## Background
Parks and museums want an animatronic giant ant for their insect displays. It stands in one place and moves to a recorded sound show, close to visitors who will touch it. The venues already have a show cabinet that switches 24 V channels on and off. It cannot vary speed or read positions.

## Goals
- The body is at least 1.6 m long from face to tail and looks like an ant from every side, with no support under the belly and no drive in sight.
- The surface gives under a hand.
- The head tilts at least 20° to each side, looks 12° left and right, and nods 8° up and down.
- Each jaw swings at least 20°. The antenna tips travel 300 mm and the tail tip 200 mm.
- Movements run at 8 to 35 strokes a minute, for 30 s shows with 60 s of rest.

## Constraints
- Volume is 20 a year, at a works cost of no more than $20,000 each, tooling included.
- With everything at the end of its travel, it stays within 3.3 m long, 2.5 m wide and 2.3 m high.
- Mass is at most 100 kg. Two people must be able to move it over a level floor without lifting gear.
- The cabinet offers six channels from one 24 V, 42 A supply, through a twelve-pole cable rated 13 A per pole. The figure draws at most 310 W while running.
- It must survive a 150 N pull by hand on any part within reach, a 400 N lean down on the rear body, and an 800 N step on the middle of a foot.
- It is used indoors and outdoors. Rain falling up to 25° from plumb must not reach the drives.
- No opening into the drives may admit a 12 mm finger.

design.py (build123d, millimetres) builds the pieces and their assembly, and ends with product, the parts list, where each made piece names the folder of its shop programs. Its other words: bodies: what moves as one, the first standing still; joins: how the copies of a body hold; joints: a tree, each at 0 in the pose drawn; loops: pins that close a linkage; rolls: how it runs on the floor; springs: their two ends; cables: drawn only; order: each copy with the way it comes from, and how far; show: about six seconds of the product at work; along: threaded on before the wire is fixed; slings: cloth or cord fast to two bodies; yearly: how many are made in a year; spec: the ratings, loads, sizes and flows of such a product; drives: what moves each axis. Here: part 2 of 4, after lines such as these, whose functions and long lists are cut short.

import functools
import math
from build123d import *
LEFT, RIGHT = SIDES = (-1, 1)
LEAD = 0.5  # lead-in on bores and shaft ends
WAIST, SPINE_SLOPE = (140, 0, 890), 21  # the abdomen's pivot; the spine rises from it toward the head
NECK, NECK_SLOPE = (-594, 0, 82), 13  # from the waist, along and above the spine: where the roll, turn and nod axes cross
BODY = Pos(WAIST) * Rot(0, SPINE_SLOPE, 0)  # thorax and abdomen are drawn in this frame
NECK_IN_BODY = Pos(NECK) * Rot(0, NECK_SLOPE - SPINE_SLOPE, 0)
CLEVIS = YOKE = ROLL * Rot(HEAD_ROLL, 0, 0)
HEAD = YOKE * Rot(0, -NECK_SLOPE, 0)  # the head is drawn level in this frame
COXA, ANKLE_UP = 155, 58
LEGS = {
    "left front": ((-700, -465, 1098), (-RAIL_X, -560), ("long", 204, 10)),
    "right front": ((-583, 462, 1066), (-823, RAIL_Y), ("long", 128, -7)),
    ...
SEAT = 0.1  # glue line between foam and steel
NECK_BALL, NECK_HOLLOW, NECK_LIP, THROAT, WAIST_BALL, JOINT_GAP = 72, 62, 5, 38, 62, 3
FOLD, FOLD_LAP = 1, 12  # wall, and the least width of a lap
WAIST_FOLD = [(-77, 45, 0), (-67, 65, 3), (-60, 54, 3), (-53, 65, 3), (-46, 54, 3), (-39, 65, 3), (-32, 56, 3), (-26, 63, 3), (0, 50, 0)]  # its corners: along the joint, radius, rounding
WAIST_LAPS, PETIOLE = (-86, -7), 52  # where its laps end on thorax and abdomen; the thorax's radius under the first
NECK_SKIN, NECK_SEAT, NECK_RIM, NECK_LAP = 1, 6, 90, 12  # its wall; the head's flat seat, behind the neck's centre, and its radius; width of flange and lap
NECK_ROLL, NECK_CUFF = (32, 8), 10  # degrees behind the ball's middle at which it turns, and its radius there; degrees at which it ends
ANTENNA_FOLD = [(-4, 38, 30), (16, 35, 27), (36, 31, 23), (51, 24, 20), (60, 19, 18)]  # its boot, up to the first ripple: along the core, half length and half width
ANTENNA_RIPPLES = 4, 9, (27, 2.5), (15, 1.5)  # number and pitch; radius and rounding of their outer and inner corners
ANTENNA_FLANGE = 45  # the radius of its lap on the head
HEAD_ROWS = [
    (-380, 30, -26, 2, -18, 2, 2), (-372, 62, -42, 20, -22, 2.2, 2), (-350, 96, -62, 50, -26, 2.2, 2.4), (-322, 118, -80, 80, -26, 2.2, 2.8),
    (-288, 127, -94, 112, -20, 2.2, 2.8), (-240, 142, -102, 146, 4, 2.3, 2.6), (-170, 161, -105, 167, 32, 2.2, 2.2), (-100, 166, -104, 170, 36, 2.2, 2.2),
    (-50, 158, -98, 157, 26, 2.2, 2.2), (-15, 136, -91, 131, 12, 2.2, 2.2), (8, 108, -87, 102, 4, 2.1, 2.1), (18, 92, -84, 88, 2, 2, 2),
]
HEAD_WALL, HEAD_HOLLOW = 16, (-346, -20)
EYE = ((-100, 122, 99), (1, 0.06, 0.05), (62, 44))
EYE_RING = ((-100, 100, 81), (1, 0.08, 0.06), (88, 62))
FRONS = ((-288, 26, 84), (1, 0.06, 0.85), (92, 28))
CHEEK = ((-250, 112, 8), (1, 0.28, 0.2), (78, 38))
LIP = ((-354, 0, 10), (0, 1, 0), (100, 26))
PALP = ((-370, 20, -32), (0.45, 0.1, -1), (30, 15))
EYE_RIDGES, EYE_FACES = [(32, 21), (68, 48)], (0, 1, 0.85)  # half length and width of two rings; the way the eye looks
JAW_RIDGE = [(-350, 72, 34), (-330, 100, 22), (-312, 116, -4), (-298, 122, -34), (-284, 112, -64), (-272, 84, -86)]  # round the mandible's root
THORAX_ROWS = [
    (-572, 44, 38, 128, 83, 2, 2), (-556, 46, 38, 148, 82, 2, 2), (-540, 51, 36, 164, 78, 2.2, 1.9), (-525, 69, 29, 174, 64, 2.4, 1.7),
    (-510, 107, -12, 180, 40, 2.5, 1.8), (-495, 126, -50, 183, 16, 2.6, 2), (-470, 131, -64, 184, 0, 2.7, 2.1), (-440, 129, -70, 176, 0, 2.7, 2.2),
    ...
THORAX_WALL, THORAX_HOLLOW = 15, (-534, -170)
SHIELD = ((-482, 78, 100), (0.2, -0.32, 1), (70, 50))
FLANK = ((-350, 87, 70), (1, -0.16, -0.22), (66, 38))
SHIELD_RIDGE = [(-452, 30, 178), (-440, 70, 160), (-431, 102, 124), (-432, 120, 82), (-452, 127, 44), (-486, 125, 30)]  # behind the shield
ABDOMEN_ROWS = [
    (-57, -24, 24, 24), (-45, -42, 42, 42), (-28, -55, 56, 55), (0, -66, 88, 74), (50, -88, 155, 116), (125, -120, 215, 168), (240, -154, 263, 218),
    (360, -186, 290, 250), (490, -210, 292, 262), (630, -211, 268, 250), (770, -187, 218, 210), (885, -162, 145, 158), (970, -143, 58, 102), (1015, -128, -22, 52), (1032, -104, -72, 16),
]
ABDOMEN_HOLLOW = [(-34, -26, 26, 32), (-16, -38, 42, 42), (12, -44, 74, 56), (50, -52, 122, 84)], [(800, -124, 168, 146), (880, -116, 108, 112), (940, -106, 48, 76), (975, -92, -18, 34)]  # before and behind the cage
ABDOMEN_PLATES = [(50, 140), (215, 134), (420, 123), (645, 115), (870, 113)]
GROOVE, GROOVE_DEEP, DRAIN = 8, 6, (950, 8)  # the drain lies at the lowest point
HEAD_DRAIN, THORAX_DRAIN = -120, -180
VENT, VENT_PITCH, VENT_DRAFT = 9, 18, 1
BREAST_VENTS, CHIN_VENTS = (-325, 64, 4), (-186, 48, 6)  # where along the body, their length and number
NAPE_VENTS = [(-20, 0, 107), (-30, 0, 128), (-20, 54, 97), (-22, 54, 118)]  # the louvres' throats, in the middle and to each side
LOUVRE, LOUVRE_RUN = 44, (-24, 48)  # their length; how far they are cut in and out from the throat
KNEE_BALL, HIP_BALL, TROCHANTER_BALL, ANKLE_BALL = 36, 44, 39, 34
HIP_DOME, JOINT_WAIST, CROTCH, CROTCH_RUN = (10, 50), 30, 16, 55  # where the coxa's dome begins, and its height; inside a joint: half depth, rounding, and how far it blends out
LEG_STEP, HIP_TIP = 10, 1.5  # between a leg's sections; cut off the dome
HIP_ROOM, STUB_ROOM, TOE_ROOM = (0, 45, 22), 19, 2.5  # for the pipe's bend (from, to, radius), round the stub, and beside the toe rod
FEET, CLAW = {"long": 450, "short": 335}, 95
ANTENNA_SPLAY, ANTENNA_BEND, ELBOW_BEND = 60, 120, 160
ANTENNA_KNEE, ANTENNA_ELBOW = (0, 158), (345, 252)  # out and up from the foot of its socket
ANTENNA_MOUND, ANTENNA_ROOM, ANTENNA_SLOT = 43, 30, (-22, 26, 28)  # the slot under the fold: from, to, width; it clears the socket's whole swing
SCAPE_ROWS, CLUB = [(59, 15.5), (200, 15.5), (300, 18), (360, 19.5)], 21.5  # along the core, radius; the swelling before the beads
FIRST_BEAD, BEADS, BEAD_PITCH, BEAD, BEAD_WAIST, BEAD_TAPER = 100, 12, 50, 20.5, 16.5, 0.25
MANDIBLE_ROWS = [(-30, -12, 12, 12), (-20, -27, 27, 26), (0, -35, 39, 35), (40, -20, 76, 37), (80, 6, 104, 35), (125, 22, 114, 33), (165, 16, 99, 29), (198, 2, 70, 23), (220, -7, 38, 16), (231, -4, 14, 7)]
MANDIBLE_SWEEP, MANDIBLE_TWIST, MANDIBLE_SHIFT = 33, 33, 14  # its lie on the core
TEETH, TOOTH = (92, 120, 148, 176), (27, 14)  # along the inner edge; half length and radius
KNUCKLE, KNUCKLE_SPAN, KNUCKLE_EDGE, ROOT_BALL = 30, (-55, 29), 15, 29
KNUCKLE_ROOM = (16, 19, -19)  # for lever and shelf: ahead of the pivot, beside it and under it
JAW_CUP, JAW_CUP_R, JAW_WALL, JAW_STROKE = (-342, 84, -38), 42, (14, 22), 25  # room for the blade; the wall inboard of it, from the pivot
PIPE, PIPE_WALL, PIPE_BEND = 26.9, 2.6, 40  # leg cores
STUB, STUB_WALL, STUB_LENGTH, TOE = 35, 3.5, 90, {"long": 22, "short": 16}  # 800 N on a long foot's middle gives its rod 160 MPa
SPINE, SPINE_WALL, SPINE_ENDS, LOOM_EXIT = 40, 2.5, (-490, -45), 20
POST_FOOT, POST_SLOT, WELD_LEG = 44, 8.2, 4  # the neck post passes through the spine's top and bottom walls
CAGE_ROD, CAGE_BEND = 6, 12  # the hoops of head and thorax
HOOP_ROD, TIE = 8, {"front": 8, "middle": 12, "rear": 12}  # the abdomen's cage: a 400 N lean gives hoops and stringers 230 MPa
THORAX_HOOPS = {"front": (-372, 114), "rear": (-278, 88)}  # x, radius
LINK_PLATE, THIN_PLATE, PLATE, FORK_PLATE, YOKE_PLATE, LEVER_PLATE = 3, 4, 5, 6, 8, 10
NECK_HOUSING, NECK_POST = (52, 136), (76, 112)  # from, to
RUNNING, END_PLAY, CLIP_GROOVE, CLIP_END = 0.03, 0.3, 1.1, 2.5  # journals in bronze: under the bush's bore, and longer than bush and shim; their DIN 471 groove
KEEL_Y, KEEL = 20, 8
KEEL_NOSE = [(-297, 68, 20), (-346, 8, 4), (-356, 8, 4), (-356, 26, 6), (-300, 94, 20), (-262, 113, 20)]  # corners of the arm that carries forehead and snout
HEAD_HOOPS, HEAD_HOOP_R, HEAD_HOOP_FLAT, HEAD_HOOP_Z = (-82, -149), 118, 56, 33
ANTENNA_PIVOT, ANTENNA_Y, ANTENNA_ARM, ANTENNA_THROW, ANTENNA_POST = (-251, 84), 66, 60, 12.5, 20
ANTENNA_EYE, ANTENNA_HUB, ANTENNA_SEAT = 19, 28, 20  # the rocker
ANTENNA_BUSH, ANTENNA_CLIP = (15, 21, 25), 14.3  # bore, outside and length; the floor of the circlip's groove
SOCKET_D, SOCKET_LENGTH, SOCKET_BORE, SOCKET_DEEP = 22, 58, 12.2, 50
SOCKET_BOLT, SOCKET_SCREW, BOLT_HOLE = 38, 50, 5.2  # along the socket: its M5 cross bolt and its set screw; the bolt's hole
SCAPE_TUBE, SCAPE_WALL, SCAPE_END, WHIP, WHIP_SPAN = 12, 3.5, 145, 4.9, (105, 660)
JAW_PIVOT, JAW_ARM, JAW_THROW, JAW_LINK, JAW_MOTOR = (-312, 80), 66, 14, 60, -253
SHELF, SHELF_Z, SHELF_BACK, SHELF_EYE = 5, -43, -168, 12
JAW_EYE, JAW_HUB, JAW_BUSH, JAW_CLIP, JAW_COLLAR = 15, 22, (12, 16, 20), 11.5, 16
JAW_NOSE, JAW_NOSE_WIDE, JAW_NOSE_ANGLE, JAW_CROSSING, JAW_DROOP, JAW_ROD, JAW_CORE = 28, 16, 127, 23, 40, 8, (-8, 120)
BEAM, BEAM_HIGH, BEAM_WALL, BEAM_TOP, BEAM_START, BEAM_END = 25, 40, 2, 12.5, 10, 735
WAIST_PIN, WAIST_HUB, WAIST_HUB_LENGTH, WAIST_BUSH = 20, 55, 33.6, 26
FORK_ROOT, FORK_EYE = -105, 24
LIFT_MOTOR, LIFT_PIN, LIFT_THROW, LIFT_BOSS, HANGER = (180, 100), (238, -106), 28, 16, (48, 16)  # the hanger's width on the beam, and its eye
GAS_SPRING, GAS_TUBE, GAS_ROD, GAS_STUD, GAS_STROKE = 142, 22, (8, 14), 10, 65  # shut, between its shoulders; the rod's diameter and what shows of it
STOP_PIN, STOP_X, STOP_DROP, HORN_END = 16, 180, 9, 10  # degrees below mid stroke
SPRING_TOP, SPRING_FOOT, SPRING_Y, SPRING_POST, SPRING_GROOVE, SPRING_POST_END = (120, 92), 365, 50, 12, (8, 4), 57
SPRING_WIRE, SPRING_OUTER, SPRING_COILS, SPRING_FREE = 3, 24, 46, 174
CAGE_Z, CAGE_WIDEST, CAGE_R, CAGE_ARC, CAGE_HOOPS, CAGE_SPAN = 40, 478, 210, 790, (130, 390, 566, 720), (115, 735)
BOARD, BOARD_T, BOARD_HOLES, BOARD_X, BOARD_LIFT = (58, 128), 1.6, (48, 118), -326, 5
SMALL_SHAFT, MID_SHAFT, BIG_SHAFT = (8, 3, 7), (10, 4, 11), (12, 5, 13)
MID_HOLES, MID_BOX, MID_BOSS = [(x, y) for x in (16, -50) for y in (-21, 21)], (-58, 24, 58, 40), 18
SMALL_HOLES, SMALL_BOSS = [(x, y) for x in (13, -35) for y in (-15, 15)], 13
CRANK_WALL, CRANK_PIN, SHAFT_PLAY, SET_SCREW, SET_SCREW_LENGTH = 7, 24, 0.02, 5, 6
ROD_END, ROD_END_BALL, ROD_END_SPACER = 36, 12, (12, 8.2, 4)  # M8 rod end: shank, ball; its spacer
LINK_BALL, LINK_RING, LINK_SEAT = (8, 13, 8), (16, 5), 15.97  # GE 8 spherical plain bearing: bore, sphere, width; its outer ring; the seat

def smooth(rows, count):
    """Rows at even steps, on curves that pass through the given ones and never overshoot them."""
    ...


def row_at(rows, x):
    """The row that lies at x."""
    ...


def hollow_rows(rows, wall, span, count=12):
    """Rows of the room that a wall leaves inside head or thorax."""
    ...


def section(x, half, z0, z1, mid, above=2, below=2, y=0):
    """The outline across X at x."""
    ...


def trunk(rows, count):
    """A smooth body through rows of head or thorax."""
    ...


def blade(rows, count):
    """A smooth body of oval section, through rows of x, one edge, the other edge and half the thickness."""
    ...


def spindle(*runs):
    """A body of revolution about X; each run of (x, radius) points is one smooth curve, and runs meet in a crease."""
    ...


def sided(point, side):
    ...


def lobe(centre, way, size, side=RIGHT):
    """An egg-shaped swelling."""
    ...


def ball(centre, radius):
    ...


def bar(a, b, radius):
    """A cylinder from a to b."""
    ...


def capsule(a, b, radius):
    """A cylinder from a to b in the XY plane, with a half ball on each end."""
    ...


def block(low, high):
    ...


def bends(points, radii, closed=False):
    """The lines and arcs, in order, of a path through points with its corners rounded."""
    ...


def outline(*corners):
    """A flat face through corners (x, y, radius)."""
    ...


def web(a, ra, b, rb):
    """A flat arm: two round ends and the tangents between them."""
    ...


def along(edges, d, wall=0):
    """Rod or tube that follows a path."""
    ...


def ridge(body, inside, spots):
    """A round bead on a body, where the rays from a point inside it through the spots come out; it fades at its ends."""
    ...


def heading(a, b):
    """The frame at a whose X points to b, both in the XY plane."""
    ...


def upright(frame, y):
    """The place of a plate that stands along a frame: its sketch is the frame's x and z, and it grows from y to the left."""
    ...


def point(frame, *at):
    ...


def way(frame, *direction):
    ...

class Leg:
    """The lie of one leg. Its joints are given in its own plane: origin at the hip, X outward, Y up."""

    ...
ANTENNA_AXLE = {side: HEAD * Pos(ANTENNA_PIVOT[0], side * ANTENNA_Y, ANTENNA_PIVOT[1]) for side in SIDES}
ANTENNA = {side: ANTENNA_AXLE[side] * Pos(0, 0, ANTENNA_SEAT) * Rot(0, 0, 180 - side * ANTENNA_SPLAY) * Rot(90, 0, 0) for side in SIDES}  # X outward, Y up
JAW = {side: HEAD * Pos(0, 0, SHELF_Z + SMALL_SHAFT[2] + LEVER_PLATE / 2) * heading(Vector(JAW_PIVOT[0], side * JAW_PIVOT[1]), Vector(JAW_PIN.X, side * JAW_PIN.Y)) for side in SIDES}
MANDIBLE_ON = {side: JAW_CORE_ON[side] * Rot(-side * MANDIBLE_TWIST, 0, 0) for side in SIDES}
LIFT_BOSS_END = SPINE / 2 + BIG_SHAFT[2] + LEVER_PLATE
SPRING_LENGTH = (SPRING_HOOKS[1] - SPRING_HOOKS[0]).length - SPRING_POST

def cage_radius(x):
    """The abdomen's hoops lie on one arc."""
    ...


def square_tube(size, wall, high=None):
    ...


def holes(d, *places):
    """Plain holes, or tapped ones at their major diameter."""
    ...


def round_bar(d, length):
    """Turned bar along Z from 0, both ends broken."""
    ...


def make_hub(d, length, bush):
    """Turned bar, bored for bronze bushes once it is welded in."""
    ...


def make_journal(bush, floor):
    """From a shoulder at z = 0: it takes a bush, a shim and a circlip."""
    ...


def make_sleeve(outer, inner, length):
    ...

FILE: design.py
def make_jaw_shelf():
    """The jaw motor hangs under it; its two arms carry the jaws' pivots."""
    with BuildPart() as shelf:
        with BuildSketch():
            add(outline((SHELF_BACK, -8, 6), (SHELF_BACK, 32, 4), (JAW_MOTOR - 24, 32, 10), (JAW_MOTOR - 24, -32, 10), (JAW_MOTOR + 44, -26, 10)))
            for side in SIDES:
                add(web((JAW_MOTOR + 2, side * 18), 22, (JAW_PIVOT[0], side * JAW_PIVOT[1]), SHELF_EYE))
        extrude(amount=SHELF)
        holes(SMALL_BOSS + 1, (JAW_MOTOR, 0))
        holes(JAW_BUSH[0], *[(JAW_PIVOT[0], side * JAW_PIVOT[1]) for side in SIDES])
        with Locations(*[(JAW_MOTOR - x, y, SHELF) for x, y in SMALL_HOLES]):
            CounterSinkHole(4.5 / 2, 9 / 2, counter_sink_angle=90)  # ISO 10642 M4
    return shelf.part


JAW_SPIGOT, JAW_LIFT = SHELF + WELD_LEG, SMALL_SHAFT[2] - SHELF  # the collar lifts the lever level with the crank


def make_jaw_pin():
    """Its collar stands on the shelf, at z = 0; its spigot is welded underneath."""
    with BuildPart() as pin:
        Cylinder((JAW_BUSH[0] - RUNNING) / 2, JAW_SPIGOT, align=(Align.CENTER, Align.CENTER, Align.MAX))
        chamfer(pin.edges().group_by(Axis.Z)[0], LEAD)
        Cylinder(JAW_COLLAR / 2, JAW_LIFT, align=(Align.CENTER, Align.CENTER, Align.MIN))
        add(Pos(0, 0, JAW_LIFT) * make_journal(JAW_BUSH, JAW_CLIP))
    return pin.part


def make_jaw_hub():
    return make_hub(JAW_HUB, JAW_BUSH[2], JAW_BUSH[1])


def make_jaw_lever():
    """One arm takes the link; the mandible's core is welded astride the other. The right one is the left turned over."""
    with BuildPart() as lever:
        with BuildSketch():
            Circle(JAW_EYE)
            add(web((0, 0), SHELF_EYE, (JAW_ARM, 0), 8))
            with Locations(Rot(0, 0, JAW_NOSE_ANGLE)):
                Rectangle(JAW_NOSE, JAW_NOSE_WIDE, align=(Align.MIN, Align.CENTER))
        extrude(amount=LEVER_PLATE)
        holes(JAW_HUB + 0.2, (0, 0))
        holes(5, (JAW_ARM, 0))  # M5
    return lever.part


def jaw_core_path():
    r = (JAW_NOSE_WIDE + JAW_ROD) / 2
    return bends([(JAW_CORE[0], -r), (JAW_CORE[1], -r), (JAW_CORE[1], r), (JAW_CORE[0], r)], r)


def make_jaw_core():
    with BuildPart() as core:
        add(along(jaw_core_path(), JAW_ROD))
    return core.part


# ================================================================ Antennae
ANTENNA_SHOULDER = ANTENNA_Y - ANTENNA_BUSH[2] / 2
SCAPE_FOOT = SOCKET_LENGTH - SOCKET_DEEP
BOLT_SEAT, BOLT_SPOT = SOCKET_D / 2 - 2, 10  # spot-faced for the bolt's head


def make_antenna_post():
    """A journal at each end, for the rockers."""
    with BuildPart() as post:
        Cylinder(ANTENNA_POST / 2, 2 * ANTENNA_SHOULDER)
        with Locations(Pos(0, 0, ANTENNA_SHOULDER), Rot(180, 0, 0) * Pos(0, 0, ANTENNA_SHOULDER)):
            add(make_journal(ANTENNA_BUSH, ANTENNA_CLIP))
    return post.part


def make_antenna_hub():
    return make_hub(ANTENNA_HUB, ANTENNA_BUSH[2], ANTENNA_BUSH[1])


def make_antenna_rocker():
    with BuildPart() as rocker:
        with BuildSketch():
            add(web((0, 0), ANTENNA_EYE, (ANTENNA_ARM, 0), 11))
            Rectangle(SOCKET_D + 4, ANTENNA_SEAT, align=(Align.CENTER, Align.MIN))  # the socket is welded on here
        extrude(amount=LEVER_PLATE)
        holes(ANTENNA_HUB + 0.2, (0, 0))
        holes(8, (ANTENNA_ARM, 0))  # M8
    return rocker.part


def make_antenna_socket():
    """A bolt through socket and core keeps the antenna from turning or pulling out; the set screw takes up its play."""
    with BuildPart() as socket:
        add(round_bar(SOCKET_D, SOCKET_LENGTH))
        with Locations((0, 0, SOCKET_LENGTH)):
            CounterSinkHole(SOCKET_BORE / 2, SOCKET_BORE / 2 + LEAD, SOCKET_DEEP, 90)
        with Locations(Location((SOCKET_D / 2, 0, SOCKET_SCREW), (0, 90, 0))):
            Hole(SET_SCREW / 2, SOCKET_D / 2)  # M5
        with Locations(Location((BOLT_SEAT, 0, SOCKET_BOLT), (0, 90, 0))):
            Hole(5 / 2, SOCKET_D)  # M5, in the far wall
            Hole(BOLT_HOLE / 2, BOLT_SEAT)
            Cylinder(BOLT_SPOT / 2, SOCKET_D, align=(Align.CENTER, Align.CENTER, Align.MIN), mode=Mode.SUBTRACT)
    return socket.part


def feeler_on(side):
    """The feeler's frame on its scape: X straight ahead of the head, Y in the plane of the elbow."""
    ahead = Vector(1, 0, 0).rotate(Axis.Y, side * ANTENNA_SPLAY)
    return Plane(ANTENNA_ELBOW, x_dir=ahead, z_dir=(Vector(ANTENNA_ELBOW) - Vector(ANTENNA_KNEE)).cross(ahead)).location


def elbow_path(end):
    """In the feeler's frame: the bend, and the straight that runs on to x = end."""
    return bends([point(feeler_on(RIGHT).inverse(), *ANTENNA_KNEE), (0, 0), (end, 0)], ELBOW_BEND)[1:]


def scape_path(side):
    return bends([(0, SCAPE_FOOT), ANTENNA_KNEE, ANTENNA_ELBOW, point(feeler_on(side), SCAPE_END, 0, 0)], [0, ANTENNA_BEND, ELBOW_BEND, 0])


def make_scape_core(side):
    with BuildPart() as core:
        add(along(scape_path(side), SCAPE_TUBE, SCAPE_WALL))
        with Locations(Location((SCAPE_TUBE / 2, SOCKET_BOLT, 0), (0, 90, 0))):
            Hole(BOLT_HOLE / 2, SCAPE_TUBE)
    return core.part


def make_whip():
    """Spring rod in the feeler, glued into the scape's tube."""
    with BuildPart() as whip:
        with BuildSketch(Plane.YZ.offset(WHIP_SPAN[0])):
            Circle(WHIP / 2)
        extrude(amount=WHIP_SPAN[1] - WHIP_SPAN[0])
    return whip.part


# ================================================================ Abdomen frame
BOSS_THREAD, LIFT_BOSS_LENGTH, STOP_REACH = 14, LIFT_BOSS_END - BEAM / 2 + WELD_LEG, SPINE / 2 + FORK_PLATE + 2
TIE_X = {"front": CAGE_HOOPS[0], "middle": CAGE_HOOPS[1], "rear": CAGE_HOOPS[3]}
TIE_Z = {which: BEAM_TOP + d / 2 for which, d in TIE.items()}


def make_beam():
    with BuildPart() as beam:
        extrude(Plane.YZ.offset(BEAM_START) * Pos(0, BEAM_TOP - BEAM_HIGH / 2) * square_tube(BEAM, BEAM_WALL, BEAM_HIGH), amount=BEAM_END - BEAM_START)
        for x, d in ((0, WAIST_HUB), (STOP_X, STOP_PIN), (SPRING_FOOT, SPRING_POST)):  # coped to the hub; pin and post pass both walls
            add(bar((x, -BEAM, 0), (x, BEAM, 0), d / 2), mode=Mode.SUBTRACT)
    return beam.part


def make_stop_pin():
    return round_bar(STOP_PIN, 2 * STOP_REACH)


def make_lift_hanger():
    """Welded on the beam's left wall; it hangs low enough for the gas spring's length."""
    (x, z), (wide, eye) = LIFT_PIN, HANGER
    top, under = BEAM_TOP - 2 * WELD_LEG, BEAM_TOP - BEAM_HIGH
    with BuildPart() as hanger:
        extrude(outline((x - wide / 2, top, 3), (x - wide / 2, under, 20), (x - eye, z - eye, eye - 2), (x + eye, z - eye, eye - 2), (x + wide / 2, under, 20), (x + wide / 2, top, 3)), amount=FORK_PLATE)
        holes(LIFT_BOSS + 0.2, LIFT_PIN)
    return hanger.part


def make_lift_boss():
    with BuildPart() as boss:
        add(round_bar(LIFT_BOSS, LIFT_BOSS_LENGTH))
        with Locations((0, 0, LIFT_BOSS_LENGTH)):
            Hole(8 / 2, BOSS_THREAD)  # M8
    return boss.part


def make_cage_hoop(x):
    with BuildPart() as hoop:
        Torus(cage_radius(x), HOOP_ROD / 2)
    return hoop.part


def tie_length(which):
    """Its lower edges touch the hoop."""
    return 2 * math.sqrt((cage_radius(TIE_X[which]) - HOOP_ROD / 2) ** 2 - (CAGE_Z - BEAM_TOP) ** 2)


def make_cage_tie(which):
    """Lies across the beam and holds one hoop."""
    with BuildPart() as tie:
        Cylinder(TIE[which] / 2, tie_length(which))
    return tie.part


def stringer_path():
    r, centre = CAGE_ARC - HOOP_ROD, CAGE_R - CAGE_ARC
    return [Edge.make_three_point_arc(*[(x, centre + math.sqrt(r * r - (x - CAGE_WIDEST) ** 2)) for x in (CAGE_SPAN[0], CAGE_WIDEST, CAGE_SPAN[1])])]


def make_stringer():
    with BuildPart() as stringer:
        add(along(stringer_path(), HOOP_ROD))
    return stringer.part


def make_spring():
    return make_sleeve(SPRING_OUTER, SPRING_OUTER - 2 * SPRING_WIRE, SPRING_LENGTH)


def make_board():
    with BuildPart() as board:
        with BuildSketch():
            Rectangle(*BOARD)
            with GridLocations(*BOARD_HOLES, 2, 2):
                Circle(3.2 / 2, mode=Mode.SUBTRACT)
        extrude(amount=BOARD_T)
    return board.part


# ================================================================ Foam
FAR = 2000


def flat_side(side):
    """All that lies on one side of the XY plane."""
    return block((-FAR, -FAR, min(0, side * FAR)), (FAR, FAR, max(0, side * FAR)))


def waved_side(rows, side):
    """All that lies above (1) or below (-1) the seam of head or thorax, which follows its widest line."""
    start, end = rows[0][0], rows[-1][0]
    line = [Vector(x, -FAR, row_at(rows, min(max(x, start), end))[4] + 0.7) for x in range(start - 45, end + 45, 15)]
    a, b = line[0], line[-1]
    corners = [b, Vector(FAR, -FAR, b.Z), Vector(FAR, -FAR, side * FAR), Vector(-FAR, -FAR, side * FAR), Vector(-FAR, -FAR, a.Z), a]
    rim = Wire([Edge.make_spline(line), *(Edge.make_line(p, q) for p, q in zip(corners, corners[1:]))])
    return Solid.extrude(Face(rim), (0, 2 * FAR, 0))


def hoop_bed(corners, rod=CAGE_ROD):
    """The bed of a hoop in the foam: a plate inside its outline (y, z, radius) across X, with a round edge."""
    half = rod / 2 + SEAT
    with BuildPart() as bed:
        extrude(Plane.YZ * outline(*corners), amount=half, both=True)
        fillet(bed.edges().group_by(Axis.X)[0] + bed.edges().group_by(Axis.X)[-1], half - 0.3)
    return bed.part


def drain(rows, wall, x):
    """Through the floor of head or thorax."""
    floor = row_at(rows, x)[2]
    return bar((x, 0, floor - 3), (x, 0, floor + 2 * wall), DRAIN[1] / 2)


def vents(plane, length, count, depth):
    """A row of slots across a plane's X, which narrow along its Z."""
    with BuildPart() as slots:
        with BuildSketch(plane):
            with GridLocations(1, VENT_PITCH, 1, count):
                SlotOverall(length, VENT)
        extrude(amount=depth, taper=VENT_DRAFT)
    return slots.part


def floor_vents(rows, wall, x, length, count):
    """Down through the floor of head or thorax."""
    return vents(Plane((x, 0, row_at(rows, x)[2] + 2.5 * wall), x_dir=(1, 0, 0), z_dir=(0, 0, -1)), length, count, 3 * wall)


NECK_SEAT_AT = HEAD.inverse() * YOKE * Pos(NECK_SEAT, 0, 0)  # in the head's frame


def nape_vents():
    """Louvres through the back of the head. Each one's roof overhangs its throat, and its floor slopes with the roll shaft and sheds rain outward."""
    with BuildPart() as louvre:
        for run in LOUVRE_RUN:
            rise, fall = (run * math.tan(math.radians(angle)) for angle in (VENT_DRAFT, NECK_SLOPE))
            with BuildSketch(Plane.YZ.offset(run)):
                with Locations((0, (rise - fall) / 2)):
                    SlotOverall(LOUVRE + 2 * rise, VENT + rise + fall)
        loft(ruled=True)
    return [Pos(at) * louvre.part for at in sorted({sided(throat, side) for throat in NAPE_VENTS for side in SIDES})]


def make_half(outside, rooms, side):
    """One half of a foam body."""
    with BuildPart() as half:
        add(outside)
        add(side, mode=Mode.INTERSECT)
        for room in rooms:
            add(room, mode=Mode.SUBTRACT)
    return half.part


def post(r, low, high, edge):
    """An upright cylinder with round ends."""
    with BuildPart() as body:
        with Locations((0, 0, low)):
            Cylinder(r, high - low, align=(Align.CENTER, Align.CENTER, Align.MIN))
        fillet(body.edges().filter_by(GeomType.CIRCLE), edge)
    return body.part


@functools.cache
def head_outside():
    eye, inside = Plane(EYE[0], x_dir=(1, 0, 0), z_dir=EYE_FACES), Vector(EYE[0]) - Vector(EYE_FACES) * 200
    with BuildPart() as head:
        add(trunk(HEAD_ROWS, 30))
        add(lobe(*LIP))
        for side in SIDES:
            add(ball((ANTENNA_PIVOT[0], side * ANTENNA_Y, ANTENNA_PIVOT[1]), ANTENNA_MOUND))
        for swelling in (EYE_RING, EYE, FRONS, CHEEK, PALP):
            for side in SIDES:
                add(lobe(*swelling, side))
        ridges = [ridge(head.part, inside, [point(eye.location, a * math.cos(k * math.pi / 8), b * math.sin(k * math.pi / 8), 0) for k in range(1, 16)]) for a, b in EYE_RIDGES]
        for bead in [*ridges, ridge(head.part, (JAW_MOTOR, 0, 0), JAW_RIDGE)]:
            add(bead)
            add(bead.mirror(Plane.XZ))
        with Locations(NECK_SEAT_AT * Rot(0, 90, 0)):  # the fold's seat, square to the roll shaft
            Cylinder(NECK_RIM, HEAD_WALL, align=(Align.CENTER, Align.CENTER, Align.MAX))
        split(bisect_by=Plane(NECK_SEAT_AT * Rot(0, -90, 0)))
    return head.part


@functools.cache
def head_rooms():
    r = HEAD_HOOP_R + CAGE_ROD / 2 + SEAT
    bed = hoop_bed([(y * (HEAD_HOOP_FLAT / 2 + r), HEAD_HOOP_Z + z * r, r) for y, z in ((1, -1), (1, 1), (-1, 1), (-1, -1))])
    with BuildPart() as nose:  # the crown is glued on the keel's edge here
        with BuildSketch(Plane.XZ.offset(SEAT - KEEL_Y)):
            add(outline(*KEEL_NOSE[3:], (HEAD_HOOPS[1], KEEL_NOSE[-1][1], 0), (HEAD_HOOPS[1], -30, 0), (KEEL_NOSE[3][0], -30, 0)))
            offset(amount=SEAT)
        extrude(amount=-KEEL - 2 * SEAT)
    jaw = HEAD.inverse() * JAW[LEFT]
    with BuildPart() as cup:  # the left mandible turns in it
        add(Pos(sided(JAW_CUP, LEFT)) * post(JAW_CUP_R, -4 * JAW_CUP_R, JAW_CUP_R, JAW_CUP_R - 6))
        add(jaw * Rot(0, 0, JAW_NOSE_ANGLE) * Pos(JAW_CROSSING, 0, 0) * post(ROOT_BALL + JOINT_GAP, -4 * ROOT_BALL, ROOT_BALL + JOINT_GAP, ROOT_BALL - 2))
        add(jaw * block((0, -100, -200), (100, JAW_WALL[1], 100)), mode=Mode.SUBTRACT)
        add(jaw * post(KNUCKLE + JOINT_GAP, -4 * KNUCKLE, KNUCKLE_SPAN[1] + JOINT_GAP, KNUCKLE_EDGE + JOINT_GAP))
    with BuildPart() as hole:  # the left antenna waves in it
        with Locations((ANTENNA_PIVOT[0], -ANTENNA_Y, ANTENNA_PIVOT[1])):
            add(post(ANTENNA_ROOM, -2 * ANTENNA_ROOM, ANTENNA_ROOM, ANTENNA_ROOM - 4))
        with BuildSketch(Plane.XY.offset(ANTENNA_PIVOT[1])):
            with Locations((ANTENNA_PIVOT[0] + sum(ANTENNA_SLOT[:2]) / 2, -ANTENNA_Y)):
                SlotOverall(ANTENNA_SLOT[1] - ANTENNA_SLOT[0], ANTENNA_SLOT[2])
        extrude(amount=100)
    with BuildPart() as hollow:
        add(trunk(hollow_rows(HEAD_ROWS, HEAD_WALL, HEAD_HOLLOW), 16))
        wall = jaw * block((-100, JAW_WALL[0], -100), (200, 100, 200))
        add([wall, wall.mirror(Plane.XZ)], mode=Mode.SUBTRACT)
    return [hollow.part, ball((0, 0, 0), NECK_BALL + JOINT_GAP), *[Pos(x, 0, 0) * bed for x in HEAD_HOOPS], nose.part,
            *[room for left in (cup.part, hole.part) for room in (left, left.mirror(Plane.XZ))], drain(HEAD_ROWS, HEAD_WALL, HEAD_DRAIN), floor_vents(HEAD_ROWS, HEAD_WALL, *CHIN_VENTS)]


def make_head(side):
    """The crown (1) or the chin (-1)."""
    return make_half(head_outside(), [*head_rooms(), *nape_vents()], waved_side(HEAD_ROWS, side))


@functools.cache
def thorax_outside():
    with BuildPart() as thorax:
        add(trunk(THORAX_ROWS, 40))
        add(ball(NECK, NECK_BALL))
        for swelling in (SHIELD, FLANK):
            for side in SIDES:
                add(lobe(*swelling, side))
        bead = ridge(thorax.part, (SHIELD[0][0], 0, NECK[2]), SHIELD_RIDGE)
        add(bead)
        add(bead.mirror(Plane.XZ))
    return thorax.part


def before_neck():
    """The neck's ball ends just past its middle."""
    return Pos(NECK) * Rot(0, -SPINE_SLOPE, 0) * block((-200, -200, -200), (-NECK_LIP, 200, 200))


@functools.cache
def thorax_rooms():
    half = SPINE / 2 + SEAT
    rooms = [trunk(hollow_rows(THORAX_ROWS, THORAX_WALL, THORAX_HOLLOW, 16), 20), ball(NECK, NECK_HOLLOW), NECK_IN_BODY * bar((0, 0, 4), (NECK_POST[0], 0, 4), THROAT),
             ball((0, 0, 0), WAIST_BALL + JOINT_GAP), block((THORAX_HOLLOW[1] - 20, -half, -half), (0, half, half)),
             block((FORK_ROOT - 4, -half - FORK_PLATE, -half - 2), (0, half + FORK_PLATE, half + 2))]
    for x, r in THORAX_HOOPS.values():
        r += CAGE_ROD / 2 + SEAT
        top = (SPINE + CAGE_ROD) / 2 + CAGE_BEND + r
        rooms.append(Pos(x, 0, 0) * hoop_bed([(r, -30, 26), (r, top, r), (-r, top, r), (-r, -30, 26)]))
    for leg in map(Leg, LEGS):  # a notch for each leg's pipe, which its coxa covers
        hip, out = point(BODY.inverse() * leg.place, 0, 0, 0), way(BODY.inverse() * leg.place, *leg.trochanter)
        notch = Plane(hip, x_dir=out, z_dir=out.cross(Vector(0, 0, 1))).location * block((-33, -23, -23), (140, 140, 23))
        rooms.append(notch & block((-FAR, -FAR, -FAR), (FAR, FAR, PIPE / 2 + 2)))
    return [*rooms, drain(THORAX_ROWS, THORAX_WALL, THORAX_DRAIN), floor_vents(THORAX_ROWS, THORAX_WALL, *BREAST_VENTS)]


def make_thorax(side):
    """The back (1) or the breast (-1)."""
    return make_half(thorax_outside(), [before_neck(), *thorax_rooms()], waved_side(THORAX_ROWS, side))


def abdomen_groove(*spots):
    """A carved line through spots (x, degrees round from the top)."""
    points = []
    for x, turn in spots:
        (_, low, high, half), before, after = (row_at(ABDOMEN_ROWS, x + step) for step in (0, -5, 5))
        c, s = math.cos(math.radians(turn)), math.sin(math.radians(turn))
        rim = [Vector(r[0], (r[1] + r[2]) / 2 + (r[2] - r[1]) / 2 * c, r[3] * s) for r in (before, after)]
        normal = Vector(0, -(high - low) / 2 * s, half * c).cross(rim[1] - rim[0]).normalized()
        points.append(Vector(x, (low + high) / 2 + (high - low) / 2 * c, half * s) + normal * (GROOVE - GROOVE_DEEP))
    return along([Edge.make_spline(points)], 2 * GROOVE)


@functools.cache
def abdomen_outside():
    """In the frame of its halves: X back, Y up, Z to the left. Only the left side is carved."""
    with BuildPart() as abdomen:
        add(blade(ABDOMEN_ROWS, 36))
        for (before, seam_before), (x, seam) in zip([(None, None), *ABDOMEN_PLATES], ABDOMEN_PLATES):
            if before is None:
                add(abdomen_groove(*[(x - 35 * k / 12, -9 + 16.5 * k) for k in range(13)]), mode=Mode.SUBTRACT)
                continue
            back = [(x - 22 * (k / 7) ** 2, -8 + (seam - 10) * k / 7) for k in range(8)]
            side = [(x - 46, seam - 5), (x - 90, seam + 1), ((x + before) / 2 - 30, (seam + seam_before) / 2 + 2), (before - 18, seam_before + 2)]
            add(abdomen_groove(*back, *side), mode=Mode.SUBTRACT)  # a back plate's rear edge and side
            add(abdomen_groove(*[(x - 62 + 12 * k / 4, seam + 9 + (179 - seam) * k / 4) for k in range(5)]), mode=Mode.SUBTRACT)  # a belly plate's rear edge
    return abdomen.part


@functools.cache
def abdomen_rooms():
    cage = [(x, CAGE_Z - cage_radius(x), CAGE_Z + cage_radius(x), cage_radius(x)) for x in sorted({*CAGE_HOOPS, 200, 300, CAGE_WIDEST, 650})]
    rooms = [blade([*ABDOMEN_HOLLOW[0], *cage, *ABDOMEN_HOLLOW[1]], 30)]
    with BuildPart() as mouth:  # spine and fork pass the nose
        with BuildSketch():
            add(outline((0, -FORK_EYE - 4, 0), (0, FORK_EYE + 4, 0), (-80, 35, 0), (-80, -35, 0)))
        extrude(amount=SPINE / 2 + FORK_PLATE + JOINT_GAP, both=True)
    for x in CAGE_HOOPS:
        r = cage_radius(x) + HOOP_ROD / 2 + SEAT
        rooms.append(Pos(x, CAGE_Z, 0) * hoop_bed([(r, -r, r), (r, r, r), (-r, r, r), (-r, -r, r)], HOOP_ROD))
    return [*rooms, mouth.part, bar((DRAIN[0], 0, 0), (DRAIN[0], row_at(ABDOMEN_ROWS, DRAIN[0])[1] - 3, 0), DRAIN[1] / 2)]


@functools.cache
def make_left_abdomen():
    return make_half(abdomen_outside(), abdomen_rooms(), flat_side(1))


def make_right_abdomen():
    with BuildPart() as half:
        add(mirror(make_left_abdomen(), Plane.XY, mode=Mode.PRIVATE))
    return half.part

def limb(a, b, rows):
    """Even sections on the way from a to b, from rows of distance, half depth and half thickness. Each is its left edge, its right edge and half its thickness."""
    frame, length = heading(a, b), sum(math.dist(p[:2], q[:2]) for p, q in zip(rows, rows[1:]))
    return [(point(frame, x, deep, 0), point(frame, x, -deep, 0), thick) for x, deep, thick in smooth(rows, round(length / LEG_STEP) + 1)]


def leg_section(left, right, thick):
    """An oval arch from edge to edge, closed below the seam."""
    centre, across = (left + right) / 2, (left - right) / 2
    points = [centre + across * math.cos(a) + Vector(0, 0, thick * math.sin(a)) for a in map(math.radians, range(-30, 211, 15))]
    arch, keel = Edge.make_spline(points, parameters=list(range(len(points)))), centre - Vector(0, 0, thick)
    return Wire([arch, Edge.make_line(points[-1], keel), Edge.make_line(keel, points[0])])


def joint_run(before, at, after):
    """How far from a joint its limbs take their own shape."""
    return JOINT_WAIST * math.tan(math.radians((at - before).get_angle(after - at)) / 2) + CROTCH_RUN


def leg_joint(before, at, after, radius, first, last):
    """The sections between two limbs' ends: they fan round a knuckle outside and a hollow inside."""
    u, v = (at - before).normalized(), (after - at).normalized()
    out = (u - v).normalized() / math.cos(math.radians(u.get_angle(v)) / 2)
    corners = [(at + out * radius, radius), (at - out * JOINT_WAIST, CROTCH)]
    left, right = (Wire(bends([first[k], corner, last[k]], r)) for k, (corner, r) in enumerate(corners if u.cross(v).Z < 0 else corners[::-1]))
    swell, count = radius - 2 - (first[2] + last[2]) / 2, round((left.length + right.length) / 2 / LEG_STEP)
    return [(left @ t, right @ t, first[2] + (last[2] - first[2]) * t + swell * math.sin(math.pi * t) ** 2) for t in (k / count for k in range(1, count))]


@functools.cache
def leg_outside(name):
    """The half above the seam: one flowing face from hip to ankle, with no hollow tighter than the carving cutter."""
    leg = Leg(name)
    femur, shank = (leg.knee - leg.trochanter).length, (leg.ankle - leg.knee).length
    tibia, deep = shank * leg.tibia, leg.thigh / 2
    trochanter, knee = (leg.hip, leg.trochanter, leg.knee), (leg.trochanter, leg.knee, leg.ankle)
    dome = [(HIP_DOME[0] - HIP_DOME[1] * math.cos(a), HIP_BALL * math.sin(a)) for a in map(math.radians, range(5, 91, 17))]
    ankle = [(shank - ANKLE_BALL * math.cos(a), ANKLE_BALL * math.sin(a)) for a in map(math.radians, range(60, 141, 10))]
    coxa = limb(leg.hip, leg.trochanter, [(x, r, r) for x, r in (*dome, (COXA - joint_run(*trochanter), HIP_BALL - 3))])
    thigh = limb(leg.trochanter, leg.knee, [(joint_run(*trochanter), deep - 8, 29), (0.55 * femur, deep, 33), (femur - joint_run(*knee), 35, 31)])
    shin = limb(leg.knee, leg.ankle, [(x, r, r) for x, r in (
        (joint_run(*knee), 31), (0.45 * tibia, 38), (0.8 * tibia, 38), (tibia - 34, 34), (tibia, 40), (tibia + 36, 28), ((tibia + shank) / 2, 31), (shank - 38, 26.5), *ankle)])
    sections = [*coxa, *leg_joint(*trochanter, TROCHANTER_BALL, coxa[-1], thigh[0]), *thigh, *leg_joint(*knee, KNEE_BALL, thigh[-1], shin[0]), *shin]
    with BuildPart() as skin:
        add(Solid.make_loft([leg_section(*edges) for edges in sections]))
        split(bisect_by=Plane.XY)
        add(heading(leg.hip, leg.trochanter) * block((-2 * HIP_BALL, -HIP_BALL, -HIP_BALL), (HIP_DOME[0] - HIP_DOME[1] + HIP_TIP, HIP_BALL, HIP_BALL)), mode=Mode.SUBTRACT)
    return skin.part


def leg_hollows(name):
    """Round-ended rooms for the pipe's bend at the hip, and for the stub: from, to, radius."""
    leg = Leg(name)
    coxa, down = leg.trochanter.normalized(), (leg.sole - leg.ankle).normalized()
    return [(coxa * HIP_ROOM[0], coxa * HIP_ROOM[1], HIP_ROOM[2]), (leg.sole - down * STUB_LENGTH, leg.ankle + down * ANKLE_BALL, STUB_ROOM)]


def leg_groove(name):
    """The centre line of the pipe's bed."""
    leg = Leg(name)
    return bends([leg.trochanter.normalized() * HIP_ROOM[1], leg.trochanter, leg.knee, leg.ankle], PIPE_BEND)


def toe_slot(name, side):
    """Where the toe rod leaves the ankle, under the foot: a plane across the rod with X toward the other half, and the slot's width."""
    leg = Leg(name)
    toe = way(leg.place.inverse(), *leg.toe)
    return Plane(leg.ankle, x_dir=toe.cross(Vector(0, 0, -side)).cross(toe), z_dir=toe), TOE[leg.foot] + 2 * TOE_ROOM


@functools.cache
def leg_blank(name, side):
    """Its coxa is hollowed to the thorax's side."""
    with BuildPart() as blank:
        add(leg_outside(name) if side > 0 else leg_outside(name).mirror(Plane.XY))
        add(Leg(name).place.inverse() * BODY * thorax_outside(), mode=Mode.SUBTRACT)
    return blank.part.solids().sort_by(SortBy.VOLUME)[-1]


def make_leg(name, side):
    across, wide = toe_slot(name, side)
    with BuildPart() as half:
        add(leg_blank(name, side))
        add(along(leg_groove(name), PIPE + 2 * SEAT), mode=Mode.SUBTRACT)
        for room in leg_hollows(name):
            add(capsule(*room), mode=Mode.SUBTRACT)
        with BuildSketch(across):
            SlotCenterPoint((ANKLE_BALL / 2, 0), (0, 0), wide)
        extrude(amount=2 * ANKLE_BALL, mode=Mode.SUBTRACT)
    return half.part


@functools.cache
def foot_outside(kind):
    length = FEET[kind]
    claw = length - CLAW
    step = (claw - 20) / 3
    with BuildPart() as foot:
        add(spindle(*[[(20 + k * step, 22 - k), (20 + (k + 0.45) * step, 25 - k), (20 + (k + 0.8) * step, 29 - k), (20 + (k + 1) * step, 21 - k)] for k in range(3)]))
        add(blade([(claw - 15, -15, 15, 15), (claw + 25, -19, 20, 19), (claw + 60, -22, 9, 14), (claw + 85, -32, -13, 8), (length, -38, -30, 4)], 10))
        add(ball((0, 0, 0), ANKLE_BALL + SEAT), mode=Mode.SUBTRACT)
    return foot.part


def foot_rooms(kind):
    return [Rot(45, 0, 0) * bar((0, 0, 0), (FEET[kind] - CLAW + 24, 0, 0), TOE[kind] / 2 + SEAT)]


def make_foot(kind, side):
    return make_half(foot_outside(kind), foot_rooms(kind), flat_side(side))


def scape_line(start=0):
    """The scape's centre line, up to the elbow's bend."""
    return Wire(bends([(0, start), ANTENNA_KNEE, point(feeler_on(RIGHT), *elbow_path(SCAPE_END)[0] @ 0)], ANTENNA_BEND))


@functools.cache
def scape_outside():
    path = scape_line()
    spots = [*range(SCAPE_ROWS[0][0], 120, 8), *range(135, round(path.length) - 15, 25)]
    rings = [(s, row_at(SCAPE_ROWS, s)[1]) for s in spots] + [(path.length - SEAT, SCAPE_ROWS[-1][1])]
    with BuildPart() as scape:
        add(Solid.make_loft([Wire.make_circle(r, Plane(path @ (s / path.length), x_dir=(0, 0, 1), z_dir=path % (s / path.length))) for s, r in rings]))
    return scape.part


def scape_rooms():
    return [along(bends([(0, 0), ANTENNA_KNEE, ANTENNA_ELBOW], ANTENNA_BEND), SCAPE_TUBE + 2 * SEAT)]


def make_scape(side):
    return make_half(scape_outside(), scape_rooms(), flat_side(side))


@functools.cache
def feeler_outside():
    beads = [[(FIRST_BEAD + (k + share) * BEAD_PITCH, r - (k + share) * BEAD_TAPER) for share, r in ((0, BEAD_WAIST), (0.62, BEAD), (1, BEAD_WAIST))] for k in range(BEADS)]
    tip, waist = beads[-1][-1]
    beads[-1][-1:] = [(tip - 6, waist - 1), (tip, 5)]
    with BuildPart() as feeler:
        add(spindle(*beads))
        add(ball((FIRST_BEAD - 4, 0, 0), CLUB))
        add(along(elbow_path(FIRST_BEAD - 2), 2 * SCAPE_ROWS[-1][1]))
    return feeler.part


def feeler_rooms():
    bend, straight = elbow_path(SCAPE_END + 0.5)
    return [along([Edge.make_line(bend @ 0 - (bend % 0) * 5, bend @ 0), bend, straight], SCAPE_TUBE + 2 * SEAT), bar((SCAPE_END - 5, 0, 0), (WHIP_SPAN[1] + 2, 0, 0), WHIP / 2 + SEAT)]


def make_feeler(side):
    return make_half(feeler_outside(), feeler_rooms(), flat_side(side))


@functools.cache
def mandible_outside():
    """The left one, with X along its core."""
    lie, jaw = Rot(0, 0, -MANDIBLE_SWEEP) * Pos(0, -MANDIBLE_SHIFT, 0), MANDIBLE_ON[LEFT].inverse()
    plain = blade(MANDIBLE_ROWS, 18)
    with BuildPart() as mandible:
        add(lie * plain)
        for x in TEETH:
            add(lie * lobe((x, row_at(MANDIBLE_ROWS, x)[1] + TOOTH[1], 0), (0.2, -1, 0), TOOTH))
            rows = [(row_at(MANDIBLE_ROWS, x - 36 * share**2), share) for share in (0.1, 0.25, 0.45, 0.65, 0.82)]  # a ridge runs back from each tooth
            add(lie * ridge(plain, (x, 0, -FAR), [(at, inner + (outer - inner) * share, 0) for (at, inner, outer, _), share in rows]))
        add(ball((0, 0, 0), ROOT_BALL))
        add(jaw * Rot(0, 0, JAW_STROKE) * block((-JOINT_GAP, -100, -100), (100, JAW_WALL[1] + JOINT_GAP, 100)), mode=Mode.SUBTRACT)  # clears the head when shut
        add(jaw * post(KNUCKLE, *KNUCKLE_SPAN, KNUCKLE_EDGE))
    return mandible.part


@functools.cache
def mandible_slot():
    """The foam is pushed on over the core and the lever's nose."""
    wide = JAW_NOSE_WIDE + 2 * (JAW_ROD + SEAT)
    with BuildPart() as slot:
        with BuildSketch(Plane.YZ.offset(-80)):
            SlotOverall(wide, JAW_ROD + 2 * SEAT, rotation=-MANDIBLE_TWIST)
        extrude(amount=80 + JAW_CORE[1] + JAW_ROD / 2 + 0.5)
        with BuildSketch(Plane.YZ.offset(-80)):
            RectangleRounded(wide + 2, 22, 3, rotation=-MANDIBLE_TWIST)
        extrude(amount=80 + 12)
        ahead, beside, floor = KNUCKLE_ROOM
        add(MANDIBLE_ON[LEFT].inverse() * (block((-150, -150, floor), (150, ahead, 150)) & Rot(0, 0, JAW_NOSE_ANGLE) * block((-250, -250, floor), (ahead, beside, 150))))
    return slot.part


@functools.cache
def make_left_mandible():
    with BuildPart() as mandible:
        add(mandible_outside())
        add(mandible_slot(), mode=Mode.SUBTRACT)
    return mandible.part


def make_right_mandible():
    with BuildPart() as mandible:
        add(mirror(make_left_mandible(), Plane.XZ, mode=Mode.PRIVATE))
    return mandible.part


# ================================================================ Folds
# Those of waist and antennae are an outside less an inside and the foam that they lap.
def rippled(corners, wall=0):
    """A body of revolution about X, a wall's thickness inside its ripples."""
    with BuildPart() as body:
        with BuildSketch():
            add(outline(*corners, *[(x, -r, rounding) for x, r, rounding in reversed(corners)]))
            if wall:
                offset(amount=-wall)
            split(bisect_by=Plane.XZ)
        revolve(axis=Axis.X)
    return body.part.rotate(Axis.X, 50)


def neck_fold_line():
    """Its outer face, along and out from the roll shaft: flange, sleeve, roll and lap. 85 mm lie free between the glue lines, which the neck draws 60 apart."""
    turn, cuff = (Vector(0, 1).rotate(Axis.Z, -angle) for angle in (NECK_ROLL[0], NECK_CUFF))
    rim, centre, r = Vector(NECK_SEAT, NECK_RIM), turn * (NECK_BALL + NECK_ROLL[1]), NECK_ROLL[1]
    top = centre + (rim - centre).normalized().rotate(Axis.Z, -math.degrees(math.acos(r / (rim - centre).length))) * r
    return [*bends([rim - (0, NECK_LAP), rim, top], 2 * NECK_SKIN), Edge.make_three_point_arc(top, centre + (r, 0), turn * NECK_BALL),
            Edge.make_three_point_arc(turn * NECK_BALL, (turn + cuff).normalized() * NECK_BALL, cuff * NECK_BALL)]


def lap(foam, centre, radius, reach):
    """The foam within reach, and a fold's wall over it; it lies about so far from the centre."""
    return scale(foam, 1 + FOLD / radius, about=centre, mode=Mode.PRIVATE) & reach


def waist_fold():
    """In the body's frame."""
    thorax, abdomen = trunk(THORAX_ROWS, 40), upright(Location(), 0) * blade(ABDOMEN_ROWS, 36)
    front, rear = WAIST_LAPS
    laps = [lap(thorax, (front + FOLD_LAP, 0, 0), PETIOLE, block((front, -FAR, -FAR), (WAIST_FOLD[1][0], FAR, FAR))),
            lap(abdomen, (0, 0, 0), WAIST_BALL - JOINT_GAP, block((WAIST_FOLD[-3][0], -FAR, -FAR), (rear, FAR, FAR)))]
    return rippled(WAIST_FOLD) + laps, rippled(WAIST_FOLD, FOLD), thorax, abdomen


def antenna_sleeve(wall):
    """The left antenna's boot, ripples and cuff, a wall's thickness inside their outer face; an inside runs on past the cuff."""
    path = ANTENNA_AXLE[LEFT].inverse() * ANTENNA[LEFT] * scape_line(-ANTENNA_SEAT)
    count, pitch, crest, trough = ANTENNA_RIPPLES
    first = ANTENNA_FOLD[-1][0]
    last = first + (count - 1) * pitch

    def place(at):
        t = (ANTENNA_SEAT + at) / path.length
        return Plane(path @ t, x_dir=Vector(0, 1, 0).cross(path % t), z_dir=path % t).location * Rot(0, -90, 0)

    def tube(rows):
        return Solid.make_loft([place(at) * section(0, b - wall, wall - a, a - wall, 0) for at, a, b in rows])

    corners = [(k * pitch / 2, *(trough if k % 2 else crest)) for k in range(2 * count - 1)]
    chord = Plane(place(first).position, z_dir=place(last).position - place(first).position).location * Rot(0, -90, 0)
    cuff = SCAPE_ROWS[0][1] + SEAT + FOLD
    with BuildPart() as sleeve:
        add(tube(smooth(ANTENNA_FOLD, 8)))
        add(chord * rippled([(-pitch / 2, trough[0], 0), *corners, (last - first + pitch / 2, trough[0], 0)], wall))
        add(tube(smooth([(last, cuff, cuff), (last + pitch + FOLD_LAP + 10 * wall, cuff, cuff)], 4)))
    return sleeve.part


def antenna_fold():
    """The left one, about its pivot."""
    head = ANTENNA_AXLE[LEFT].inverse() * HEAD * head_outside()
    reach = bar((0, 0, -ANTENNA_MOUND), (0, 0, 2 * ANTENNA_MOUND), ANTENNA_FLANGE)
    return antenna_sleeve(0) + lap(head, (0, 0, 0), ANTENNA_MOUND - JOINT_GAP, reach), antenna_sleeve(FOLD), head


def make_fold(outside, *rooms):
    with BuildPart() as fold:
        add(outside)
        for room in rooms:
            add(room, mode=Mode.SUBTRACT)
    return fold.part


def neck_fold_face():
    line = Wire(neck_fold_line())
    return Face(line.offset_2d(NECK_SKIN, side=Side.RIGHT))


def make_neck_fold():
    with BuildPart() as fold:
        revolve(neck_fold_face(), Axis.X)
    return fold.part


def make_waist_fold():
    return make_fold(*waist_fold())


@functools.cache
def make_left_antenna_fold():
    return make_fold(*antenna_fold())


def make_right_antenna_fold():
    with BuildPart() as fold:
        add(mirror(make_left_antenna_fold(), Plane.XZ, mode=Mode.PRIVATE))
    return fold.part


# ================================================================ Bought parts
DOWN, UP = (Align.CENTER, Align.CENTER, Align.MAX), (Align.CENTER, Align.CENTER, Align.MIN)
KEY = {3: 2.5, 4: 3, 5: 4, 6: 5, 8: 6}  # hexagon keys
CAP_HEAD, HEXAGON = {3: 5.5, 4: 7, 5: 8.5, 6: 10, 8: 13}, {8: 13}


def hexagon(across, z, amount, mode=Mode.ADD):
    with BuildSketch(Plane.XY.offset(z)) as face:
        RegularPolygon(across / 2, 6, major_radius=False)
    extrude(face.sketch, amount=amount, mode=mode)


def make_cap_screw(d, length):
    """ISO 4762"""
    with BuildPart() as screw:
        Cylinder(d / 2, length, align=DOWN)
        Cylinder(CAP_HEAD[d] / 2, d, align=UP)
        chamfer(screw.edges().group_by(Axis.Z)[0] + screw.edges().group_by(Axis.Z)[-1], d / 10)
        hexagon(KEY[d], d, -0.55 * d, Mode.SUBTRACT)
    return screw.part


def make_button_screw(length):
    """ISO 7380, M8"""
    with BuildPart() as screw:
        with BuildSketch(Plane.XZ):
            with BuildLine():
                Polyline((2.8, 4.4), (0, 4.4), (0, -length), (3.4, -length), (4, 0.6 - length), (4, 0), (7, 0), (7, 0.7))
                ThreePointArc((7, 0.7), (5.3, 3), (2.8, 4.4))
            make_face()
        revolve(axis=Axis.Z)
        hexagon(5, 4.4, -2.6, Mode.SUBTRACT)
    return screw.part


def make_hexagon_bolt(d, length):
    """ISO 4017"""
    with BuildPart() as bolt:
        Cylinder(d / 2, length, align=DOWN)
        hexagon(HEXAGON[d], 0, 5.3)
    return bolt.part


def make_countersunk_screw(d, length):
    """ISO 10642"""
    with BuildPart() as screw:
        Cylinder(d / 2, length, align=DOWN)
        Cone(d / 2, 1.12 * d, 0.62 * d, align=DOWN)
        hexagon(2.5, 0, -1.5, Mode.SUBTRACT)
    return screw.part


def make_set_screw(d, length):
    """ISO 4026"""
    with BuildPart() as screw:
        Cylinder(d / 2, length, align=DOWN)
        chamfer(screw.edges().group_by(Axis.Z)[0], 0.6)
        hexagon(d / 2, 0, -2.3, Mode.SUBTRACT)
    return screw.part


def make_threaded_rod(length):
    with BuildPart() as rod:
        Cylinder(8 / 2, length, align=DOWN)
    return rod.part


def make_gas_tube():
    """Hangs from the shoulder of its rod, at z = 0; the stud at its foot is M8."""
    with BuildPart() as tube:
        with Locations((0, 0, -GAS_ROD[1])):
            Cylinder(GAS_TUBE / 2, GAS_SPRING - GAS_ROD[1], align=DOWN)
        fillet(tube.edges().filter_by(GeomType.CIRCLE), 2)
        with Locations((0, 0, -GAS_SPRING)):
            Cylinder(8 / 2, GAS_STUD, align=DOWN)
        Cylinder(GAS_ROD[0] / 2 + 0.05, GAS_ROD[1] + GAS_STROKE + GAS_TUBE, align=DOWN, mode=Mode.SUBTRACT)
    return tube.part


def make_gas_rod():
    """Drawn in; the stud on its shoulder is M8."""
    with BuildPart() as rod:
        Cylinder(GAS_ROD[0] / 2, GAS_ROD[1] + GAS_STROKE + GAS_TUBE, align=DOWN)
        hexagon(HEXAGON[8], 0, -4)
        Cylinder(8 / 2, GAS_STUD, align=UP)
    return rod.part


def make_nut(d, height):
    """ISO 4035"""
    with BuildPart() as nut:
        hexagon(HEXAGON[d], 0, height)
        Hole(d / 2)
    return nut.part


# ISO 7379: thread, its pitch, length and neck; head and its height; key.
SHOULDER = {6: (5, 0.8, 9.5, 2.4, 10, 4.5, 3), 10: (8, 1.25, 13, 2.8, 16, 7, 5)}


def make_shoulder_screw(d, length):
    """The shoulder is f9, and drawn at its least length."""
    thread, _, long, neck, head, high, key = SHOULDER[d]
    with BuildPart() as screw:
        Cylinder(d / 2 - 0.02, length, align=UP)
        Cylinder(0.385 * thread, neck, align=DOWN)
        with Locations((0, 0, -neck)):
            Cylinder(thread / 2, long - neck, align=DOWN)
        with Locations((0, 0, length)):
            Cylinder(head / 2, high, align=UP)
        chamfer(screw.edges().group_by(Axis.Z)[0] + screw.edges().group_by(Axis.Z)[-1], LEAD)
        hexagon(key, length + high, -0.6 * high, Mode.SUBTRACT)
    return screw.part


def make_bush(inner, outer, length, flange=0, thick=0):
    """Sintered bronze. A plain one stands on z = 0; a flanged one hangs from there."""
    # sold r6 to s7 outside, 0.02 to 0.05 over the reamed seat; drawn as pressed in
    with BuildPart() as bush:
        with Locations((0, 0, thick - length if flange else 0)):
            Cylinder(outer / 2, length, align=UP)
        if flange:
            Cylinder(flange / 2, thick, align=UP)
        Hole(inner / 2)
        rims = bush.edges().filter_by(GeomType.CIRCLE).group_by(Axis.Z)
        chamfer(rims[0] + rims[-1], 0.3)
    return bush.part


def make_circlip(floor, thick, lug, wide):
    """DIN 471, as fitted."""
    inner = floor / 2
    with BuildPart() as ring:
        with BuildSketch():
            with Locations((0, 0.2 * wide)):
                Circle(inner + 0.8 * wide)
            with Locations((0, -0.6 * inner)):
                Rectangle(3 * lug, inner + lug, align=(Align.CENTER, Align.MAX))
            Circle(inner + lug, mode=Mode.INTERSECT)
            Circle(inner, mode=Mode.SUBTRACT)
            Rectangle(0.9 * lug, floor, align=(Align.CENTER, Align.MAX), mode=Mode.SUBTRACT)
            with PolarLocations(inner + lug / 2, 2, 250, 80):
                Circle(lug / 4, mode=Mode.SUBTRACT)
        extrude(amount=thick)
    return ring.part


def make_spring_pin(d, length):
    """ISO 8752, as fitted."""
    with BuildPart() as pin:
        Cylinder(d / 2, length, align=DOWN)
        chamfer(pin.edges().filter_by(GeomType.CIRCLE), 0.5)
        Hole(0.3 * d)
        with Locations((0, -d / 2, 0)):
            Box(0.6, d, length, align=DOWN, mode=Mode.SUBTRACT)
    return pin.part


def make_rod_end():
    with BuildPart() as body:
        Cylinder(11, 9, rotation=(90, 0, 0))
        fillet(body.edges().filter_by(GeomType.CIRCLE), 1.3)
        with Locations((0, 0, -ROD_END)):
            Cylinder(6.25, ROD_END - 9.5, align=UP)
        hexagon(14, -ROD_END, 5)
        with Locations((0, 0, -ROD_END)):
            Cylinder(8 / 2, 16, align=UP, mode=Mode.SUBTRACT)  # M8
        Sphere(7.97, mode=Mode.SUBTRACT)
    return body.part


def make_rod_end_ball():
    with BuildPart() as eye:
        Sphere(7.94)
        Box(16, ROD_END_BALL, 16, mode=Mode.INTERSECT)
        Cylinder(8 / 2, ROD_END_BALL, rotation=(90, 0, 0), mode=Mode.SUBTRACT)
    return eye.part


def make_link_ring():
    """GE 8 C, outer ring."""
    with BuildPart() as ring:
        Cylinder(LINK_RING[0] / 2, LINK_RING[1])
        chamfer(ring.edges().filter_by(GeomType.CIRCLE), 0.3)
        Sphere(LINK_BALL[1] / 2 + 0.02, mode=Mode.SUBTRACT)
    return ring.part


def make_link_ball():
    """GE 8 C, inner ring."""
    inner, sphere, wide = LINK_BALL
    with BuildPart() as eye:
        Sphere(sphere / 2)
        Box(sphere, sphere, wide, mode=Mode.INTERSECT)
        Hole(inner / 2)
    return eye.part


def make_motor_shaft(shaft, back, both=False):
    """Sold cross-drilled; the end stands 1 mm past its crank."""
    d, pin, gap = shaft
    out = gap + LEVER_PLATE + 1
    with BuildPart() as piece:
        with Locations((0, 0, out)):
            Cylinder((d - SHAFT_PLAY) / 2, out + back + out * both, align=DOWN)
        chamfer(piece.edges().filter_by(GeomType.CIRCLE), 0.4)
        holes(pin, *[Location((0, 0, z), (0, 90, 0)) for z in (gap + LEVER_PLATE / 2, -back - gap - LEVER_PLATE / 2)[:1 + both]])
    return piece.part


def make_small_motor_shaft():
    d, flat, _ = SMALL_SHAFT
    with BuildPart() as piece:
        with Locations((0, 0, 15)):
            Cylinder((d - SHAFT_PLAY) / 2, 48, align=DOWN)
        chamfer(piece.edges().filter_by(GeomType.CIRCLE), 0.4)
        with Locations((flat + d / 2, 0, 15)):
            Box(d, d, 12, align=DOWN, mode=Mode.SUBTRACT)
    return piece.part


SMALL_TAGS = [(-100, y, -16.5) for y in (-10.4, 10.4)]
# A motor's two-pin socket: the middle of its mouth, with Z pointing in and the catch at -Y.
MID_SOCKET, BIG_SOCKET = Pos(-64, -24.5, -30), Pos(-36, -32, -24) * Rot(0, 90, 0)
PLUG_BODY, PLUG_NOSE = (12, 8, 10), (9, 5, 7)


def plug_nose(play):
    """One corner is cut off, so that it fits one way only."""
    x, y = (size / 2 + play for size in PLUG_NOSE[:2])
    return Solid.extrude(outline((-x, -y, 0), (x, -y, 0), (x, y - 2, 0), (x - 2, y, 0), (-x, y, 0)), (0, 0, PLUG_NOSE[2] + play))


def motor_socket(place):
    wide, thick, _ = PLUG_BODY
    add(place * block((-wide / 2, -thick / 2, 0), (wide / 2 + 1, thick / 2, 16)))
    add(place * block((-2, -thick / 2 - 0.8, 2), (2, -thick / 2, 4)))  # the plug's latch hooks behind it
    add(place * plug_nose(0.1), mode=Mode.SUBTRACT)


def make_motor_plug():
    y = -PLUG_BODY[1] / 2
    with BuildPart() as plug:
        Box(*PLUG_BODY, align=DOWN)
        add(plug_nose(0))
        with BuildSketch(Plane.YZ):
            Polygon((y, -9), (y, -7), (y - 1, -7), (y - 1, 4.05), (y - 0.2, 4.05), (y - 1, 6.5), (y - 2, 6.5), (y - 2, -9), align=None)
        extrude(amount=2, both=True)
    return plug.part


def make_small_gearbox():
    with BuildPart() as gearbox:
        with Locations((-11, 0, 0)):
            Box(58, 40, 33, align=DOWN)
        fillet(gearbox.edges().filter_by(Axis.Z), 3)
        Cylinder(SMALL_BOSS / 2, 1, align=UP)
        Hole(SMALL_SHAFT[0] / 2 + 0.05)
        with Locations(*SMALL_HOLES):
            Cylinder(4 / 2, 6, align=DOWN, mode=Mode.SUBTRACT)  # M4
    return gearbox.part


def make_small_motor():
    with BuildPart() as motor:
        add(bar((-40, 0, -16.5), (-92, 0, -16.5), 15.75))
        fillet(motor.faces().sort_by(Axis.X)[0].edges(), 1.5)
        add(bar((-92, 0, -16.5), (-94.4, 0, -16.5), 6.3))
    return motor.part


def make_small_motor_tags():
    with BuildPart() as tags:
        with Locations(*[(x + 4, y, z) for x, y, z in SMALL_TAGS]):
            Box(8, 0.5, 2.8)
            Cylinder(0.6, 3, rotation=(90, 0, 0), mode=Mode.SUBTRACT)
    return tags.part


def make_mid_motor(both=False):
    """82 x 58 worm gearbox with four through holes, its motor and a two-pin socket."""
    x0, x1, wide, deep = MID_BOX
    with BuildPart() as motor:
        with Locations(((x0 + x1) / 2, 0, 0)):
            Box(x1 - x0, wide, deep, align=DOWN)
        fillet(motor.edges().filter_by(Axis.Z), 4)
        with Locations((0, 0, -deep / 2 if both else 0)):
            Cylinder(MID_BOSS / 2, deep + 4 if both else 4)
        add(bar((x0, 0, -deep / 2), (x0 - 68, 0, -deep / 2), 19))
        add(bar((x0 - 68, 0, -deep / 2), (x0 - 71, 0, -deep / 2), 7))
        motor_socket(MID_SOCKET)
        Hole(MID_SHAFT[0] / 2 + 0.05)
        holes(5.5, *MID_HOLES)
    return motor.part
